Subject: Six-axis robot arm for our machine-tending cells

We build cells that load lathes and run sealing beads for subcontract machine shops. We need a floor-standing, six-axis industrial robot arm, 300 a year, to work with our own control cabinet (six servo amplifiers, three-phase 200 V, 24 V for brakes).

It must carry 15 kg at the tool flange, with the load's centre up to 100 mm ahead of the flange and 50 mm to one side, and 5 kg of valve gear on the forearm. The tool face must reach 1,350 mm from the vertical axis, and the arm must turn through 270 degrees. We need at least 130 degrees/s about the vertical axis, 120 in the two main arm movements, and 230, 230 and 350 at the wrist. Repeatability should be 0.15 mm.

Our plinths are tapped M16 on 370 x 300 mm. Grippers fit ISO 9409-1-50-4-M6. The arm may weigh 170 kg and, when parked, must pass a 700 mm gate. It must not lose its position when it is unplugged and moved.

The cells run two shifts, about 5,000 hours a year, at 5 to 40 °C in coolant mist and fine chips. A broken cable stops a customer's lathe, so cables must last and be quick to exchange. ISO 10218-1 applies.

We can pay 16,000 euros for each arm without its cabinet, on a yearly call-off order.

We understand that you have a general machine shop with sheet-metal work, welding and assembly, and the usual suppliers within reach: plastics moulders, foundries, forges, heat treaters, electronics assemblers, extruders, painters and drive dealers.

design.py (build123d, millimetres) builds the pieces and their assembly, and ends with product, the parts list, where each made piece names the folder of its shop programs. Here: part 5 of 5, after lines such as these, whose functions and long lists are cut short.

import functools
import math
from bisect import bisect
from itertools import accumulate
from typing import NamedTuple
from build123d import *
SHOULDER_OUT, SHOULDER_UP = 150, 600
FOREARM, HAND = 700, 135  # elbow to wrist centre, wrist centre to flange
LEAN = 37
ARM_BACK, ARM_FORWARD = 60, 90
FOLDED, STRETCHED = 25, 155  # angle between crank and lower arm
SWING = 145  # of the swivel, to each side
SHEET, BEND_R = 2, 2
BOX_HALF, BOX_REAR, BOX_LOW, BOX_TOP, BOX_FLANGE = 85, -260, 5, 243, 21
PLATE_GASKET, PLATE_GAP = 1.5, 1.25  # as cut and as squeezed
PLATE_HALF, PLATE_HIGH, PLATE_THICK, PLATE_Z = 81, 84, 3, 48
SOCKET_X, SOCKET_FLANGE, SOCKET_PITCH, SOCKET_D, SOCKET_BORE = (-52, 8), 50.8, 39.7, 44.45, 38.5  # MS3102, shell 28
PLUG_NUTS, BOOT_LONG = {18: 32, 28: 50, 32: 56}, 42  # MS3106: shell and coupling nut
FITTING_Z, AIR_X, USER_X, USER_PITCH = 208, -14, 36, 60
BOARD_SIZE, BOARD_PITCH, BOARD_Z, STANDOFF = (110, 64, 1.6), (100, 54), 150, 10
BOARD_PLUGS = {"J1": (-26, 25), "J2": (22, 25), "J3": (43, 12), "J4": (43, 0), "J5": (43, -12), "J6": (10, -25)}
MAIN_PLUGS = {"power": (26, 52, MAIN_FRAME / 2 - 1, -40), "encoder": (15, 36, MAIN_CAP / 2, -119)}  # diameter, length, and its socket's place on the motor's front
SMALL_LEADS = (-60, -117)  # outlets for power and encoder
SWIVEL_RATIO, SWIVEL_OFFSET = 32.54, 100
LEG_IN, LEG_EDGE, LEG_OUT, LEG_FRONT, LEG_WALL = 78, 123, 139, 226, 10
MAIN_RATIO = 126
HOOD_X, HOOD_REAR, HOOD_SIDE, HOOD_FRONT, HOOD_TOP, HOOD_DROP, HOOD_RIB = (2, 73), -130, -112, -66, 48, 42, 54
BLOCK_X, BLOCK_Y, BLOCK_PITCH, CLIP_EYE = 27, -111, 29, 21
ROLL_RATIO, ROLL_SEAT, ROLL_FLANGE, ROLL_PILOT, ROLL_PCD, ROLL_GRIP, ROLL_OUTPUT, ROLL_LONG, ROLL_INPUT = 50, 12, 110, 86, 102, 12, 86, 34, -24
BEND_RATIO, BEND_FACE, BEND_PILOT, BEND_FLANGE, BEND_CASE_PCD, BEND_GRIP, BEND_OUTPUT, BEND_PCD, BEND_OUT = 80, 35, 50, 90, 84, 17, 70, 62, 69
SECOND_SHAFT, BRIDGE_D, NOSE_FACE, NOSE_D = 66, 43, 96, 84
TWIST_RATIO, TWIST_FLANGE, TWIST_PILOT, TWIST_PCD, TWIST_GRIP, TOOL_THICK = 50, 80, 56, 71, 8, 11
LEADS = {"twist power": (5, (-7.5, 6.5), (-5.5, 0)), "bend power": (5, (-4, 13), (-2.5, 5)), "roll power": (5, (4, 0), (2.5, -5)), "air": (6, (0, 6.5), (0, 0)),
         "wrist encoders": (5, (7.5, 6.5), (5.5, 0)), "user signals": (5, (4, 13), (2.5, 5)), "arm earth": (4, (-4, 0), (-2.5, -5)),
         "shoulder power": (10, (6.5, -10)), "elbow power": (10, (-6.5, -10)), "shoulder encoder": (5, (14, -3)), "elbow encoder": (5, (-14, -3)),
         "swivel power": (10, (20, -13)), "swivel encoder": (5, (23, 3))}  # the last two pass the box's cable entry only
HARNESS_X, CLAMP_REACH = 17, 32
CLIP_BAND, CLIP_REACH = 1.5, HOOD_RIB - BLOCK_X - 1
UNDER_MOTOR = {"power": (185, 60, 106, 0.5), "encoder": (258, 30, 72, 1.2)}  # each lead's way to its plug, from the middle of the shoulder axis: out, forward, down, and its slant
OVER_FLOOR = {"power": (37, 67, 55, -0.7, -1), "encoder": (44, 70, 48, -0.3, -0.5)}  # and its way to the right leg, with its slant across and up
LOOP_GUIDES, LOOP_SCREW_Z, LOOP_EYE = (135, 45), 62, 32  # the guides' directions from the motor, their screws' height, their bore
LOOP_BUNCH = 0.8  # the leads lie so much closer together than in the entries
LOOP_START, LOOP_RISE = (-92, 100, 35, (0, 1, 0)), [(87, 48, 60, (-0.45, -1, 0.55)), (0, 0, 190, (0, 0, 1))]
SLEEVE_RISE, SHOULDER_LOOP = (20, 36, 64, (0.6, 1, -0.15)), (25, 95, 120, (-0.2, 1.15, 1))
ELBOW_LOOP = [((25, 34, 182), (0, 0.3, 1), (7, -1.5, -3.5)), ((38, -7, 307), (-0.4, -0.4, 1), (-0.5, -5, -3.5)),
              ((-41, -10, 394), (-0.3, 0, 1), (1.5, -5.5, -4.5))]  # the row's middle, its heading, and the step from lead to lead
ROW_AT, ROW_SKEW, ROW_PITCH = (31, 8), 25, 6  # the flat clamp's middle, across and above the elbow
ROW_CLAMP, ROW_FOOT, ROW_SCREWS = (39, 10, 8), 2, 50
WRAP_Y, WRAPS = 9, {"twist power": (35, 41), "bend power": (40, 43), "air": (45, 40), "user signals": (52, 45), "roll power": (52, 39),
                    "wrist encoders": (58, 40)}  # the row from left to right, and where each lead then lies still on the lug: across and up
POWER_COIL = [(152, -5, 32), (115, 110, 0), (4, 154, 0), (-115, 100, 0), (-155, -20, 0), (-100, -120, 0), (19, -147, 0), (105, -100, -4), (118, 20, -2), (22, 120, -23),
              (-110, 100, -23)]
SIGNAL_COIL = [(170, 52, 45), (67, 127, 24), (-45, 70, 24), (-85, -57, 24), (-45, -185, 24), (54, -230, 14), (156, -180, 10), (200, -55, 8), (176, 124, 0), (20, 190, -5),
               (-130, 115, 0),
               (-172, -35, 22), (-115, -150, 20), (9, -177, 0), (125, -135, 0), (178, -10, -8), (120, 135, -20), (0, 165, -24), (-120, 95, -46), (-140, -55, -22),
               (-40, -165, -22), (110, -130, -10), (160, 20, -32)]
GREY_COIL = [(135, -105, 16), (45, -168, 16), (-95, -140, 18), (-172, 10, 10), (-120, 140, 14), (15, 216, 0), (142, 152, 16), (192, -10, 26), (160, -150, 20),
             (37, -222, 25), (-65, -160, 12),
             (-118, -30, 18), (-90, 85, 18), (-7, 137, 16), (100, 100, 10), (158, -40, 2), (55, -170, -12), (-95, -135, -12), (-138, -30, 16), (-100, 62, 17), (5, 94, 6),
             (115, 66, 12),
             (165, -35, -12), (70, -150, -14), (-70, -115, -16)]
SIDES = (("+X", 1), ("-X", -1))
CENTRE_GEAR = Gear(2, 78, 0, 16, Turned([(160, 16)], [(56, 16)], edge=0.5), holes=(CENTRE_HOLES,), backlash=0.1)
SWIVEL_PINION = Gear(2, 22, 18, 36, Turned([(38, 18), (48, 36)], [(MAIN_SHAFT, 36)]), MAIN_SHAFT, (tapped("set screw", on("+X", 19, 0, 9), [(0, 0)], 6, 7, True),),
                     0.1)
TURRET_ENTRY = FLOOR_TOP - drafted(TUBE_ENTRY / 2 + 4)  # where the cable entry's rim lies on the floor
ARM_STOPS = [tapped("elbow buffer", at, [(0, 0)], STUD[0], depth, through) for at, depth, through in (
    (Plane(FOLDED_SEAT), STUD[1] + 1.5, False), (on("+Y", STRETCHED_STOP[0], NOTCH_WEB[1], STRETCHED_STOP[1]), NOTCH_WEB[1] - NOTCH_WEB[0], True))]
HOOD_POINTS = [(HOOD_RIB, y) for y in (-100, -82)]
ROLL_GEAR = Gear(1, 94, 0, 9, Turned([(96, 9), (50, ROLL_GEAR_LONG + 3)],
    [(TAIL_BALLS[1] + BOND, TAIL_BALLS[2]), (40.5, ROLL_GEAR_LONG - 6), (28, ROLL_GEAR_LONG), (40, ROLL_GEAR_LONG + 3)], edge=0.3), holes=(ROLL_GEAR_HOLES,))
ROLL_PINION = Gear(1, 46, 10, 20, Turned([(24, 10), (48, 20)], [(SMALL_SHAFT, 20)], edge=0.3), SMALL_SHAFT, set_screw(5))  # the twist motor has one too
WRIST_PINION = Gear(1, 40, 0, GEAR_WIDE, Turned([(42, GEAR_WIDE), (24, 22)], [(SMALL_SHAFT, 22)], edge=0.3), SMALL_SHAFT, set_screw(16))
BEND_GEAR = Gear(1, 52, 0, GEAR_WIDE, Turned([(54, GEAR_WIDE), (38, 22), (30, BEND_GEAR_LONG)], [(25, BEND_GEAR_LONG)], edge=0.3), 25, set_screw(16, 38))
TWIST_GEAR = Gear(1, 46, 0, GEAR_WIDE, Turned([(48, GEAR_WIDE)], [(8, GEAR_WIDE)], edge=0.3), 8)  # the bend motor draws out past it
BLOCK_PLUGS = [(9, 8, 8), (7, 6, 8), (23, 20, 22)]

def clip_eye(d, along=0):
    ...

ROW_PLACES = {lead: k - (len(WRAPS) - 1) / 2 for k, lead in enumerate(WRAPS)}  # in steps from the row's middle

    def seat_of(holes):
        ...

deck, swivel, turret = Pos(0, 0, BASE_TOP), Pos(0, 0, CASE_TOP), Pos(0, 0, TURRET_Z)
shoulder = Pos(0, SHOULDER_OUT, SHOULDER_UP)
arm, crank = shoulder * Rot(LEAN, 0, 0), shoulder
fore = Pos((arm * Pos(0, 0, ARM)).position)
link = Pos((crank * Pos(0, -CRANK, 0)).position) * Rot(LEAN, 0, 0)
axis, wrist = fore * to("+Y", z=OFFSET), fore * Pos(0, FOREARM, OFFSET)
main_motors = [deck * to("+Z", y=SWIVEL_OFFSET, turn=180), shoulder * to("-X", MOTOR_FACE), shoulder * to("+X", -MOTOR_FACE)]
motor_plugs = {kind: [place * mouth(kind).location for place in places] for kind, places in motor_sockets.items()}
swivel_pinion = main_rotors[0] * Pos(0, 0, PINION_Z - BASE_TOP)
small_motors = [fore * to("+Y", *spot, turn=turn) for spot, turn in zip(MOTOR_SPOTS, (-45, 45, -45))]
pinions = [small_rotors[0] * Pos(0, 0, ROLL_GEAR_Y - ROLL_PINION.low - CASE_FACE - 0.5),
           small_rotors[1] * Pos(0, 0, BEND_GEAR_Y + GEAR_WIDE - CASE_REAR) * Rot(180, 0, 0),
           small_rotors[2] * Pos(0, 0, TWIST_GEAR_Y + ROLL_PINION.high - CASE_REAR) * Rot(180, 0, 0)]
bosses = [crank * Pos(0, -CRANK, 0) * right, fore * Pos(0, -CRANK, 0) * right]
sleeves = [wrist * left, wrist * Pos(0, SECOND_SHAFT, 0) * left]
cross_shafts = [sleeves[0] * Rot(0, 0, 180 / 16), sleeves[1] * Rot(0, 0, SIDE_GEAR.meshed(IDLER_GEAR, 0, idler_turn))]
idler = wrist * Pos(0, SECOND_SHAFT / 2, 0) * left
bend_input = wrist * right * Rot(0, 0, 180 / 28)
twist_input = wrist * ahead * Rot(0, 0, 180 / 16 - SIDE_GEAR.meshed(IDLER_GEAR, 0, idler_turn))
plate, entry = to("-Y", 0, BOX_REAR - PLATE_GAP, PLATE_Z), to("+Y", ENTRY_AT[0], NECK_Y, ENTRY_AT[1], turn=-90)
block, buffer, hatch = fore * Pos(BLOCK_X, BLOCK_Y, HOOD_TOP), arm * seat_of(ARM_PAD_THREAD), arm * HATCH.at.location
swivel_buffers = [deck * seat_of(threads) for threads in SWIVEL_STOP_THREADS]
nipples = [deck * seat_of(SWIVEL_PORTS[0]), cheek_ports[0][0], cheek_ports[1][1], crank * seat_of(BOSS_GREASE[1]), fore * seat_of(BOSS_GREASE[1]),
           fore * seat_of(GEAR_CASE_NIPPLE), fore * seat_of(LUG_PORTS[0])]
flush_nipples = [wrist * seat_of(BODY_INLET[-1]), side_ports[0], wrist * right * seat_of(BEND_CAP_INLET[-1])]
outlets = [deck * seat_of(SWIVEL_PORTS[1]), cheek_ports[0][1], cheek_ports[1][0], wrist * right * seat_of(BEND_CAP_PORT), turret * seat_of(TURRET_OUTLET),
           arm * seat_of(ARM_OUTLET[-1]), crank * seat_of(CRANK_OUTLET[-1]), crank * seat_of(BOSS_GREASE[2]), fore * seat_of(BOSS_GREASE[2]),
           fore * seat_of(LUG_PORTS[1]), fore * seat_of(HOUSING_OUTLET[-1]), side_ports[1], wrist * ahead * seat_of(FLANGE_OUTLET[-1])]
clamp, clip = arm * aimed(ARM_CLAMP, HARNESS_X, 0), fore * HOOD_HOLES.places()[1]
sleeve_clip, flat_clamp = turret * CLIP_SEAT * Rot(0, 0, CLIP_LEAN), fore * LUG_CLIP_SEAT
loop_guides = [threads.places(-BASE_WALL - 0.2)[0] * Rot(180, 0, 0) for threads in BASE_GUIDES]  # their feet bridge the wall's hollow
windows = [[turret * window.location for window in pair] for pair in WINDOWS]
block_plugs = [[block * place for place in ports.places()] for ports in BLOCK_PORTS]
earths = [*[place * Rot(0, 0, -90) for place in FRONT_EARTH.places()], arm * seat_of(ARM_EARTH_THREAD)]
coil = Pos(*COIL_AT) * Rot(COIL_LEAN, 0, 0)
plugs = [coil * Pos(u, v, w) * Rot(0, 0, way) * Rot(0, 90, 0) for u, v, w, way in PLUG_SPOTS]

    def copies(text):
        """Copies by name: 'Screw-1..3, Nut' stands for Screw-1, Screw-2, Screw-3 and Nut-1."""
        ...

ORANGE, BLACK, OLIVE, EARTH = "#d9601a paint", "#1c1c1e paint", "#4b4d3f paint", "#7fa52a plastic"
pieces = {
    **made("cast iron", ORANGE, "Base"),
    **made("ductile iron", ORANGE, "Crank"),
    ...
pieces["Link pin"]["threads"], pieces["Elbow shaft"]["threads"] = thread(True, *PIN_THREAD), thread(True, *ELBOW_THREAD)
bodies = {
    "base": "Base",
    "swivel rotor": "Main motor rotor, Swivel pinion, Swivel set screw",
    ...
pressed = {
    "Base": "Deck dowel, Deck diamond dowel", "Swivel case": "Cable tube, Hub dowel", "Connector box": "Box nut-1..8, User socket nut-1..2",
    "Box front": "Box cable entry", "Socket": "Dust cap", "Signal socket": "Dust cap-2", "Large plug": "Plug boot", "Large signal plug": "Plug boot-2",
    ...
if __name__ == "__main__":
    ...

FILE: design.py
    # What retaining compound holds along its seat: each ball bearing is pressed by one ring, and slides home by the other. Keys carry the gears' torque
    bonded = {
        "Box lid": "Lid gasket", "Link pin": "Pin collar", "Link pin-2": "Pin collar-2", "Roll tube": "Nose bearing inner ring", "Roll gear": "Tail bearing outer ring",
        "Bend shaft": "Small bearing outer ring, Bend gear", "Twist shaft": "Twist gear", "Wrist body": "Pinion bearing outer ring-1..2",
        "Pinion shaft": "Mitre bearing outer ring-1..2, Bend mitre pinion", "Mitre shaft": "Twist mitre",
        "Bearing sleeve": "Trunnion bearing inner ring, Small bearing outer ring-2..3", "Bearing sleeve-2": "Small bearing outer ring-4..5",
        "Cross shaft": "Side gear, Twist mitre-2", "Cross shaft-2": "Side gear-2, Twist mitre-3", "Idler pin": "Idler bearing inner ring",
        "Bend reducer input": "Bend mitre gear", "Twist reducer input": "Twist mitre-4",
    }
    welded = {"Connector box": "Box front, Box floor", "Box front": "Box floor"}

    X, Y, Z = Vector(1, 0, 0), Vector(0, 1, 0), Vector(0, 0, 1)

    def spot(place, *point):
        return [round(v, 3) for v in (place * Pos(*point or (0, 0, 0))).position]

    def facing(place):
        return Plane(place).z_dir

    def hinge(name, carrier, moves, place, way, *span):
        return {"name": name, "type": "hinge", "on": carrier, "moves": moves, "at": spot(place), "axis": list(way), **({"range": list(span)} if span else {})}

    def free(name, carrier, place, way):
        return hinge(name, carrier, name, place, way)

    def couple(follows, drive, ratio, text):
        return {"follows": follows, "drive": drive, "ratio": ratio, "between": copies(text), **({"unit": True} if "reducer" in text else {})}

    def drive(joint, motor, k, rated, peak, speed, dragged=None):
        return {"joint": joint, "by": [f"{motor} stator-{k}", f"{motor} rotor-{k}"], "rated": rated, "peak": peak, "speed": speed, "brake": True,
                **({"with": dragged} if dragged else {})}

    def put(text, way=None, travel=40):
        return {"put": copies(text), **({"from": list(way), "travel": travel} if way else {})}

    def steer(text, *moves):
        return {"put": copies(text), "path": [list(move) for move in moves]}

    def group(name, *steps):
        return {"group": name, "steps": list(steps)}

    def motor(name, k):
        return ", ".join(f"{name} motor {part}-{k}" for part in ("stator", "brake", "encoder", "rotor", *["power socket", "encoder socket"] * (name == "Main")))

    def reducer(name):
        return ", ".join(f"{name} reducer {part}" for part in ("case", "output", "input"))

    def balls(name, k=1):
        return f"{name} bearing inner ring-{k}, {name} bearing outer ring-{k}"

    def rollers(name, k):
        return f"{name} bearing cone-{k}, {name} bearing cup-{k}"

    def cheek(k, way):
        return [group(f"plate {k}", put(f"Motor plate-{k}"), put(f"Input seal-{k}", way), put(f"Grease nipple-{k + 1}", Y), put(f"Grease plug-{k + 1}", -Y)),
                put(f"@plate {k}", way, 50), put(f"Cheek screw-{12 * k - 11}..{12 * k}", way, 70),
                group(f"motor {k}", put(motor("Main", k + 1)), put(f"Main reducer input-{k}", -way, 50), put(f"Input screw-{k}", -way)),
                put(f"@motor {k}", way, 80), put(f"Main motor screw-{4 * k + 1}..{4 * k + 4}", way, 110), *plugged(k + 1)]

    def cartridge(k):
        side = Plane(cross_shafts[k - 1]).x_dir
        return [group(f"cross shaft {k}", put(f"Cross shaft-{k}"), put(balls("Small", 2 * k), -X)),
                group(f"cartridge {k}", put(f"Bearing sleeve-{k}"), put(f"@cross shaft {k}", X, 70), put(balls("Small", 2 * k + 1), -X), put(f"Mitre shim-{k + 1}", X),
                      put(f"Key-{2 * k + 2}..{2 * k + 3}", side), put(f"Twist mitre-{k + 1}", X))]

    def greased(name, *numbers):
        places = {"Grease nipple": nipples, "Flush nipple": flush_nipples, "Grease plug": outlets}[name]
        return [put(f"{name}-{k}", facing(places[k - 1]), 12) for k in numbers]

    def plugged(k):
        return [put(f"{name}-{k}", facing(motor_plugs[kind][k - 1]), 12) for name, kind in (("Motor plug", "power"), ("Encoder plug", "encoder"))]

    def clipped(place, *texts):
        return [put(text, facing(place), 20) for text in texts]

    def earthed(span, way, travel):
        return [put(f"Earth {name}-{span}", way, travel) for name in ("lug", "washer", "screw")]

    def wrist_motor(k, pinion, place):
        return [group(f"wrist motor {k}", put(motor("Wrist", k)), put(pinion, Y), put(f"Pinion set screw-{k}", Plane(place).x_dir, 20)), put(f"@wrist motor {k}", -Y, 60),
                put(f"Wrist motor screw-{4 * k - 3}..{4 * k}", -Y, 140)]

    order = [
        put("Base"), put("Deck dowel, Deck diamond dowel", Z),
        *[steer(f"{name}-{k}", facing(place) * 70, Z * 180) for k, place in enumerate(loop_guides, 1) for name in ("Loop guide", "Loop guide screw")],
        group("swivel motor", put(motor("Main", 1)), put("Swivel pinion", Z, 50), put("Swivel set screw", Plane(swivel_pinion).x_dir, 20)),
        group("deck", put("Swivel case"), put("Cable tube", Z, 80), put("Hub dowel", Z), put("@swivel motor", -Z, 60), put("Main motor screw-1..4", -Z, 110),
              *plugged(1), *greased("Grease nipple", 1), *greased("Grease plug", 1)),
        put("@deck", Z, 160), put("Deck screw-1..8", Z, 80),
        group("swivel unit", put(reducer("Swivel")), put("Centre gear", -Z), put("Centre gear screw-1..6", -Z)),
        put("@swivel unit", Z, 140), put("Swivel screw-1..8", Z, 60), *[put(f"Swivel buffer-{k + 1}", facing(place), 20) for k, place in enumerate(swivel_buffers)],
        group("plate", put("Connector plate"), put("Socket, Signal socket", -Y), put("Socket screw-1..8", -Y), put("Dust cap-1..2", -Y)),
        group("lid", put("Box lid"), put("Lid gasket", -Z)),
        group("board", put("Battery board"), put("Standoff-1..4", -Y), put("Board screw-1..4", Y)),
        group("box", put("Connector box"), put("Box nut-1..6, User socket nut-1..2", Y), put("Box nut-7", -X), put("Box nut-8", X),
              put("Box floor", -Z), put("Box front", Y), put("Box cable entry", Y), steer("@board", Y * 20, Z * 150), put("Standoff screw-1..4", -Y),
              put("User socket", -Y), put("User socket screw-1..2", -Y), put("Air coupling", -Y), put("Air nut", Y, 20)),
        put("@box", -Y), put("Box screw-1..4", -Y, 110), *earthed("1..2", -Y, 20), put("Plate gasket", -Y), put("@plate", -Y), put("Plate screw-1..4", -Y),
        put("@lid", Z), put("Lid screw-1..2", -Y), put("Lid screw-3", X), put("Lid screw-4", -X),
        put("Base gasket", Y), put("Base cover", Y), put("Base cover screw-1..4", Y),
        group("turret", put("Turret"), put("Swivel seal", -Z, 70), put("Hub dowel-2", -Z, 70), put("Lug screw-1..4", Z), *greased("Grease plug", 5)),
        put("@turret", Z, 90), put("Turret washer-1..9", Z, 20), put("Turret screw-1..9", Z, 50), put("Shoulder buffer-1..2", Z, 20), put("Turret cable entry", Z, 20),
        put("Grommet, Grommet-4", X, 20), put("Grommet-2..3", -X, 20), *clipped(sleeve_clip, "Sleeve clip", "Clip screw-2"),
        group("crank", put("Crank"), put("Hub dowel-4", -X), put(rollers("Link", 1), -X), put("Link seal", -X), *greased("Grease nipple", 4), *greased("Grease plug", 7, 8)),
        put("Main reducer case-2, Main reducer output-2", -X, 90), put("Holding screw-5..8", -X, 60), steer("@crank", X * 15, Z * 200), put("Hub screw-10..18", -X, 100),
        group("arm", put("Lower arm"), put("Hub dowel-3", X), *greased("Grease plug", 6), *[put(name, facing(clamp), 20) for name in ("Harness clamp", "Clamp screw")],
              *earthed(3, X, 20), put("Arm cover", X), put("Arm cover screw-1..6", X), put("Link buffer", facing(buffer)), put("Link buffer screw", facing(buffer)),
              *[put(f"Elbow buffer-{k + 1}", facing(arm * seat_of(threads)), 20) for k, threads in enumerate(ARM_STOPS)]),
        put("Main reducer case, Main reducer output", X, 90), put("Holding screw-1..4", X, 60), steer("@arm", X * -9, facing(arm) * 200), put("Hub screw-1..9", X, 100),
        *cheek(1, X), *cheek(2, -X),
        group("roll tube", put("Roll tube"), put("Diamond dowel-3", -Y), put("Diamond dowel-4", Y), put("Roll hub", -Y), put("Tube screw-1..8", -Y), put("Diamond dowel-2", -Y)),
        group("twist shaft", put("Twist shaft"), put(balls("Small"), -Y)),
        group("shafts", put("Bend shaft"), put("Guide bush", Y), put(balls("Tail"), -Y, 80), put("Tube key", X), put("Bend gear", -Y, 50), put("Gear set screw", X, 20),
              put("@twist shaft", -Y, 700), put("Key", X), put("Twist gear", -Y)),
        group("mitre shaft", put("Mitre shaft"), put(balls("Mitre"), -Y)),
        group("pinions", put("Pinion shaft"), put(balls("Pinion"), -Y, 50), put("Pinion spacer", Y, 100), put(balls("Pinion", 2), Y), put("@mitre shaft", -Y, 140),
              put(balls("Mitre", 2), Y), put("Pinion shim, Mitre shim", Y), put("Tube key-2..3, Key-2..3", X), put("Bend mitre pinion", Y), put("Twist mitre", Y)),
        group("wrist", put("Wrist body"), put("@pinions", -Y, 120), *greased("Flush nipple", 1)),
        *cartridge(1), *cartridge(2),
        group("bend unit", put(reducer("Bend")), put("Gear shim", -X), put("Input key", Plane(bend_input).x_dir), put("Bend mitre gear", -X)),
        group("twist unit", put(reducer("Twist")), put("Mitre shim-4", -Y), put("Key-8", Plane(twist_input).x_dir), put("Twist mitre-4", -Y)),
        group("idler", put("Idler gear"), put(balls("Idler"), X)),
        group("flange", put("Tool flange"), put("Diamond dowel-7", -Y), *greased("Grease plug", 13)),
        group("hood", put("Junction hood"), put("Junction block", Z), put("Block screw-1..2", -Z, 60), put("Arm plug", -Z, 50)),
        group("forearm", put("Forearm housing"), put(rollers("Elbow", 1), -X), put(rollers("Elbow", 2), X), put("Elbow seal", X), put("Elbow seal-2", -X),
              put(rollers("Link", 3), -X), put("Link seal-2", -X), *greased("Grease nipple", 5, 7), *greased("Grease plug", 9, 10, 11),
              put("Dowel, Diamond dowel", -Y), put("Dowel-2", Y),
              put(reducer("Roll"), Y, 70), put("Roll reducer screw-1..8", Y, 50), put("@roll tube", Y), put("Roll hub screw-1..16", Y, 30),
              put("Roll gear", -Y, 50), put("Roll gear screw-1..6", -Y, 60), put("Barrel", Y, 560), put("Barrel screw-1..8", Y), put(balls("Nose"), Y), put("Nose seal", Y),
              put("Wrist adapter", Y), put("Tube screw-9..16", Y), put("Diamond dowel-5", Y), put("@shafts", -Y, 700), put("@wrist", Y, 60), put("Wrist screw-1..6", Y, 30),
              put("Gear case", -Y, 70), put("Gear case screw-1..5", -Y, 80), *greased("Grease nipple", 6),
              put("Tilt housing", Y, 120), put("@cartridge 1", -X, 60), put("Sleeve screw-1..6", -X), put(balls("Trunnion"), -X), put("@cartridge 2", -X, 60),
              put("Sleeve screw-7..12", -X),
              put("Dowel-3, Diamond dowel-6", X), put("@bend unit", X, 60), put("Bend reducer screw-1..12", X, 50), put("Bend cover", X), put("Bend cover screw-1..16, Bend pad screw-1..4", X, 50),
              put("Side gear-1..2", -X), put("Idler pin", -X), put("@idler", -X), put("Side cover", -X), put("Side cover screw-1..6", -X),
              *greased("Flush nipple", 2, 3), *greased("Grease plug", 4, 12),
              put("@twist unit", Y), put("Twist reducer screw-1..6", Y, 50), put("@flange", Y), put("Flange screw-1..4", Y),
              *wrist_motor(1, "Roll pinion", pinions[0]), *wrist_motor(2, "Wrist pinion", pinions[1]), *wrist_motor(3, "Roll pinion-2", pinions[2]),
              put("@hood", -Z, 80), put("Hood clip", -Z, 60), put("Hood screw, Clip screw", -Z, 60), put("Wrist power plug-1..3, Wrist encoder plug-1..3", -Y, 10),
              *clipped(flat_clamp, "Flat clamp", "Flat clamp screw-1..2")),
        put("@forearm", Z, 120), put("Elbow shaft", -X, 180), put("Elbow bush", X), put("Elbow nut", X), put("Elbow cap", X), put("Elbow screw-1..4", -X),
        put("Elbow screw-5..8", X),
        group("link", put("Link"), put("Link pin-1..2", -X, 80), put("Pin collar-1..2", X, 60)),
        put("@link", -X, 55), put(rollers("Link", 2), X, 28), put(rollers("Link", 4), X, 28), put("Pin nut-1..2", X, 20), put("End cap-1..2", X, 10),
        *[group(f"plug {k + 1}", put(name), put(f"Plug boot-{k + 1}", -facing(plugs[k]))) for k, name in enumerate(("Large plug", "Large signal plug"))],
        put("@plug 1, @plug 2, Power plug, Signal plug, Small plug-1..2", facing(coil), 100),
    ]

    def cable(d, *legs, finish="black rubber"):
        """Each leg is a body, its frame and points; a point may add its heading."""
        stations = [(name, place, point) for name, place, *points in legs for point in points]
        spots = [Vector(spot(place, *point[:3])) for _, place, point in stations]
        through = []
        for k, (name, place, point) in enumerate(stations):
            near = [(b - a).normalized() for a, b in zip(spots[max(k - 1, 0):k + 1], spots[max(k, 1):k + 2])]
            way = Vector(spot(place, *point[3])) - place.position if point[3:] else sum(near, Vector())
            through.append([name, list(spots[k]), [round(v, 3) for v in way.normalized()]])
        return {"d": d, "finish": finish, "through": through}

    floor, rear = Pos(), BOX_REAR - PLATE_GAP - PLATE_THICK + 16
    board_face = BOX_REAR + SHEET + STANDOFF + BOARD_SIZE[2]

    def from_socket(k, x, z):
        return [(SOCKET_X[k] + x, rear, PLATE_Z + z, Y)]

    def from_board(name, *way, aside=0):
        x, y = BOARD_PLUGS[name]
        return [(x + aside, board_face, BOARD_Z - y, Y), *way]

    def beside(middle, offset, across=X):
        """The legs of a lead that keeps its place in a bundle."""
        legs = []
        for name, place, (*point, way) in middle:
            way = (Vector(spot(place, *way)) - place.position).normalized()
            across = (across - way * across.dot(way)).normalized()
            legs.append((name, floor, (*Plane(spot(place, *point), across, way).from_local_coords(offset), way)))
        return legs

    def into_base(lead, start):
        """From a point in the box through its cable entry."""
        return ("base", floor, *start), ("base", entry, *[(*LEADS[lead][1], z, Z) for z in (-6, 6)])

    loop_way = [("base", floor, LOOP_START), *[("base", place, (*clip_eye(LOOP_EYE), -Y)) for place in loop_guides], *[("base", floor, point) for point in LOOP_RISE]]

    def riser(lead, start):
        """On round the swivel's loop and up the tube to the turret's cable entry."""
        x, y = LEADS[lead][1]
        return *into_base(lead, start), *beside(loop_way, (LOOP_BUNCH * x, LOOP_BUNCH * y), Z), ("turret", turret, (x, y, TURRET_ENTRY + 6, Z))

    # The sleeve's middle: in one free bow from the turret's clip into the arm's foot
    sleeve_way = [("turret", sleeve_clip, (*clip_eye(CLIP_EYE), Y)), ("turret", turret, SHOULDER_LOOP), *[("lower arm", clamp, (-CLAMP_REACH, 0, z, -Z)) for z in (7, 0)]]

    def sleeved(lead):
        return beside([("turret", turret, SLEEVE_RISE), *sleeve_way], LEADS[lead][2])

    def arm_run(lead, start):
        """Through the sleeve, up the arm to the flat clamp, over the elbow's lug and through the hood's clip to the arm's plug."""
        d, _, (across, out) = LEADS[lead]
        (x, z), k = WRAPS[lead], ROW_PLACES[lead]
        level = HOOD_TOP - SHEET - CLIP_EYE / 2 - CLIP_BAND + out
        return cable(d, *riser(lead, start), *sleeved(lead), ("lower arm", arm, *[(*(Vector(middle) + Vector(step) * k), way) for middle, way, step in ELBOW_LOOP]),
                     ("forearm", flat_clamp, *[(k * ROW_PITCH, side * ROW_CLAMP[1] / 2, ROW_CLAMP[2] / 2, -Y) for side in (1, -1)]),
                     ("forearm", fore, (x, WRAP_Y, z, -Y), (HOOD_RIB - CLIP_REACH + across, HOOD_POINTS[1][1], level, -Y), (BLOCK_X + across, BLOCK_Y + BLOCK_PLUGS[2][1] / 2, level, -Y)))

    def to_plug(name, kind, k):
        return name, motor_plugs[kind][k], (0, 0, MAIN_PLUGS[kind][1], -Z)

    def cheek_run(name, kind, start, k):
        """Over the turret's floor, up inside a leg from its inner window to its outer one, and under the motor to its plug."""
        lead, side, shift = f"{name} {kind}", SIDES[k - 1][1], {"power": 3.5, "encoder": -6}[kind]
        (x, y, z, slant, rise), under = OVER_FLOOR[kind], UNDER_MOTOR[kind]
        outer, inner = (window.position - Vector(0, -shift, 0) - facing(window) * LEG_WALL / 2 for window in windows[k - 1])
        return cable(LEADS[lead][0], *riser(lead, start), ("turret", turret, (side * x, y, z, (side * slant, 1, rise))),
                     ("turret", floor, (*inner, (side, 0.3, 0.3)), (*outer, (side, 0.2, 0.4)), (side * under[0], SHOULDER_OUT + under[1], SHOULDER_UP - under[2], (side * under[3], 1, 0.65))), to_plug("turret", kind, k))

    def wrist_lead(k, j, port, *points):
        start = (0, 29, SMALL_LEADS[j] - 5 + j, -Z) if points else (0, 30, SMALL_LEADS[j], Y)
        return cable(6 - 2 * j, ("forearm", small_motors[k], start), ("forearm", fore, *points), ("forearm", block_plugs[j][port], (0, 0, BLOCK_PLUGS[j][2], -Z)))

    def coiled(d, first, last, points, **more):
        boot = [(0, 0, -BOOT_LONG, -Z)] * (first < 2)
        return cable(d, (f"plug {first + 1}", plugs[first], (0, 0, 5, -Z), *boot), ("turret", coil, *points), (f"plug {last + 1}", plugs[last], (0, 0, 5, Z)), **more)

    product = {
        "name": "Six-axis industrial robot with parallel link, 15 kg",
        "yearly": 300,
        "pieces": pieces,
        "bodies": {name: copies(text) for name, text in bodies.items()},
        # Screws, set screws and lock nuts are set with thread locker. Liquid gasket shuts the flat joints of the grease rooms, and thread sealant
        # the screws that reach into them. None of these is drawn or listed
        "joins": [[copy, *copies(seat), kind] for kind, seats in (("press", pressed), ("glue", bonded), ("weld", welded))
                  for seat, text in seats.items() for copy in copies(text)],
        # The controller also keeps the links clear of turret and floor, where the ranges of two axes together would let them meet
        "joints": [
            hinge("swivel", "base", "turret", swivel, Z, -SWING, SWING),
            hinge("shoulder", "turret", "lower arm", shoulder, -X, LEAN - ARM_BACK, LEAN + ARM_FORWARD),
            hinge("elbow", "lower arm", "forearm", fore, X, FOLDED - 90 + LEAN, STRETCHED - 90 + LEAN),
            hinge("crank", "turret", "crank", shoulder, X),
            hinge("link pivot", "crank", "link", link, X),
            hinge("roll", "forearm", "wrist", axis, Y, -180, 180),
            hinge("bend", "wrist", "hand", wrist, X, -125, 125),
            hinge("twist", "hand", "flange", wrist * Pos(0, HAND, 0), Y, -360, 360),
            free("swivel input", "base", swivel, Z), free("swivel rotor", "base", main_motors[0], Z),
            free("shoulder rotor", "turret", main_motors[1], -X), free("elbow rotor", "turret", main_motors[2], X),
            free("roll input", "forearm", axis, Y), free("roll rotor", "forearm", small_motors[0], Y),
            free("bend input", "wrist", bend_input, X), free("bend shaft", "wrist", axis, Y), free("bend rotor", "forearm", small_motors[1], Y),
            free("twist input", "hand", wrist * Pos(0, NOSE_FACE, 0), Y), free("second shaft", "hand", sleeves[1], X), free("idler", "hand", idler, X),
            free("cross shaft", "wrist", sleeves[0], X), free("twist shaft", "wrist", axis, Y), free("twist rotor", "forearm", small_motors[2], Y),
            *[{**free(f"plug {k + 1}", "turret", place, facing(place)), "slack": True} for k, place in enumerate(plugs)],
        ],
        "loops": [{"between": ["link", "forearm"], "at": spot(bosses[1]), "axis": list(X)}],
        # Each ratio is counted on the link that carries the pair. Rolling also turns the bend and twist motors, and bending the twist motor,
        # which the controller makes up for; a couple names one driver only
        "couples": [
            couple("swivel input", "swivel", -SWIVEL_RATIO, "Swivel reducer input, Swivel reducer output"),
            couple("swivel rotor", "swivel input", -CENTRE_GEAR.teeth / SWIVEL_PINION.teeth, "Swivel pinion, Centre gear"),
            couple("shoulder rotor", "shoulder", MAIN_RATIO, "Main reducer input, Main reducer output"),
            couple("elbow rotor", "crank", MAIN_RATIO, "Main reducer input-2, Main reducer output-2"),
            couple("roll input", "roll", -ROLL_RATIO, "Roll reducer input, Roll reducer output"),
            couple("roll rotor", "roll input", -ROLL_GEAR.teeth / ROLL_PINION.teeth, "Roll pinion, Roll gear"),
            couple("bend input", "bend", -BEND_RATIO, "Bend reducer input, Bend reducer output"),
            couple("bend shaft", "bend input", 1, "Bend mitre pinion, Bend mitre gear"),
            couple("bend rotor", "bend shaft", -BEND_GEAR.teeth / WRIST_PINION.teeth, "Wrist pinion, Bend gear"),
            couple("twist input", "twist", -TWIST_RATIO, "Twist reducer input, Twist reducer output"),
            couple("second shaft", "twist input", 1, "Twist mitre-3, Twist mitre-4"),
            couple("idler", "second shaft", -1, "Idler gear, Side gear-2"),
            couple("cross shaft", "idler", -1, "Side gear, Idler gear"),
            couple("twist shaft", "cross shaft", -1, "Twist mitre, Twist mitre-2"),
            couple("twist rotor", "twist shaft", -TWIST_GEAR.teeth / ROLL_PINION.teeth, "Roll pinion-2, Twist gear"),
        ],
        # The elbow's motor turns the crank on the turret, and the link carries that to the forearm. The twist is dragged by the roll too
        "drives": [drive("swivel", "Main motor", 1, 490, 1225, 150), drive("shoulder", "Main motor", 2, 412, 1029, 140),
                   drive("elbow", "Main motor", 3, 412, 1029, 140, "shoulder"),
                   drive("roll", "Wrist motor", 1, 51, 127, 260), drive("bend", "Wrist motor", 2, 44, 96, 260, "roll"),
                   drive("twist", "Wrist motor", 3, 21, 44, 410, "bend")],
        "tools": [{"on": "Tool flange-1", "at": spot(wrist, 0, HAND, 0), "payload_kg": 15}],
        # The cabinet takes 3 x 200 V, 8.5 kVA. It holds the amplifiers with their overload guards, and the two-channel stop circuit
        # that cuts them and lets the brakes close. Its rails:
        #   200 V three-phase from six amplifiers: 7 A, 21 A peak to each main motor; 2 A, 6 A peak to each wrist motor. Power cable, left socket (pins), leads of 10 mm
        #   to the main motors and of 5 mm, 4 x 0.5 + 2 x 0.14 mm2, to each wrist motor
        #   24 V, 4 A from the brake supply: 0.8 A to each main brake, 0.3 A to each wrist brake, in the motors' leads
        #   5 V, 1 A from the amplifiers' encoder inputs: signal cable, right socket (sleeves), battery board, a lead of 5 mm to each main motor and one to the wrist's three
        #   3.6 V, 0.2 mA from two lithium cells on the battery board: keeps the six encoders' counts, in their leads
        #   24 V user signals and air at 6 bar: from the connector box to the junction block, by a lead of 5 mm and a hose of 6
        #   Earth: from the power socket to the base, from there by a lead of its own to the lower arm, and by a core of each power lead to the motors
        #   and the links that carry them. Box, lid and plate are earthed through their screws, whose seats are left bare
        "cables": [
            cable(4, ("base", floor, *from_socket(0, 12, 14)), ("base", earths[0], (0, -18, 3, Y)), finish=EARTH),
            cable(10, *into_base("swivel power", from_socket(0, -4, 13)), ("base", floor, (-68, -70, 108)), to_plug("base", "power", 0)),
            cable(5, *into_base("swivel encoder", from_board("J3")), ("base", floor, (-50, -40, 72)), to_plug("base", "encoder", 0)),
            cable(9, ("base", floor, *from_socket(1, 0, 0), (-9, -207, 86), (BOARD_PLUGS["J1"][0], board_face, BOARD_Z - BOARD_PLUGS["J1"][1], -Y))),
            cheek_run("shoulder", "power", from_socket(0, -9, 4), 1), cheek_run("elbow", "power", from_socket(0, -9, -7), 2),
            cheek_run("shoulder", "encoder", from_board("J4"), 1), cheek_run("elbow", "encoder", from_board("J5"), 2),
            cable(CLIP_EYE, ("turret", sleeve_clip, (*clip_eye(CLIP_EYE, -6), Y)), *sleeve_way),  # slit corrugated sleeve
            arm_run("twist power", from_socket(0, 6, -10)), arm_run("bend power", from_socket(0, 13, -7)), arm_run("roll power", from_socket(0, 0, 4)),
            arm_run("wrist encoders", from_board("J2", (-3, -209, 117, (-0.9, 0.6, -1)), aside=-4)), arm_run("user signals", from_board("J2", (15, -203, 89, (-1.5, 0.1, -1)), aside=4)),
            arm_run("air", [(AIR_X, BOX_REAR + 16, FITTING_Z, Y), (-30, -210, 150, -Z)]),
            cable(4, *riser("arm earth", [spot(earths[1], 0, -18, 3) + [-X], (-5, -205, 60)]), *sleeved("arm earth"),
                  ("lower arm", arm, (6, -4, 185), (-39, -4, 275)), ("lower arm", earths[2], (0, -18, 3, Y)), finish=EARTH),
            cable(6, ("base", floor, (USER_X, BOX_REAR + 12, FITTING_Z, Y), (23, -228, 191),
                      (BOARD_PLUGS["J6"][0], board_face, BOARD_Z - BOARD_PLUGS["J6"][1], -Y))),
            wrist_lead(0, 0, 1, (2, -174, 112)), wrist_lead(0, 1, 0, (0, -212, 108)), wrist_lead(1, 0, 0), wrist_lead(1, 1, 1), wrist_lead(2, 0, 2), wrist_lead(2, 1, 2),
            coiled(22, 0, 2, POWER_COIL), coiled(22, 1, 3, SIGNAL_COIL), coiled(9, 4, 5, GREY_COIL, finish="#8d8d88 plastic"),
        ],
        "order": order,
        "show": [
            {"move": {"shoulder": 55, "elbow": 40, "bend": -50}, "seconds": 1.2},
            {"move": {"swivel": 75, "shoulder": 80, "elbow": 55, "bend": -60, "twist": 180}, "seconds": 1.3},
            {"move": {"swivel": 0, "shoulder": 45, "elbow": 45, "roll": 90, "bend": 60, "twist": 0}, "seconds": 1.2},
            {"move": {"swivel": -75, "shoulder": 80, "elbow": 55, "roll": 0, "bend": -60, "twist": -180}, "seconds": 1.3},
            {"move": {"swivel": 0, "shoulder": 0, "elbow": 0, "bend": 0, "twist": 0}, "seconds": 1.4},
        ],
        "stands": False,
        "mounted": ["Base-1"],
        "spec": {"grams": 146600, "volts": 200, "mates": [["Tool flange-1", "PCD 50"]]},
    }
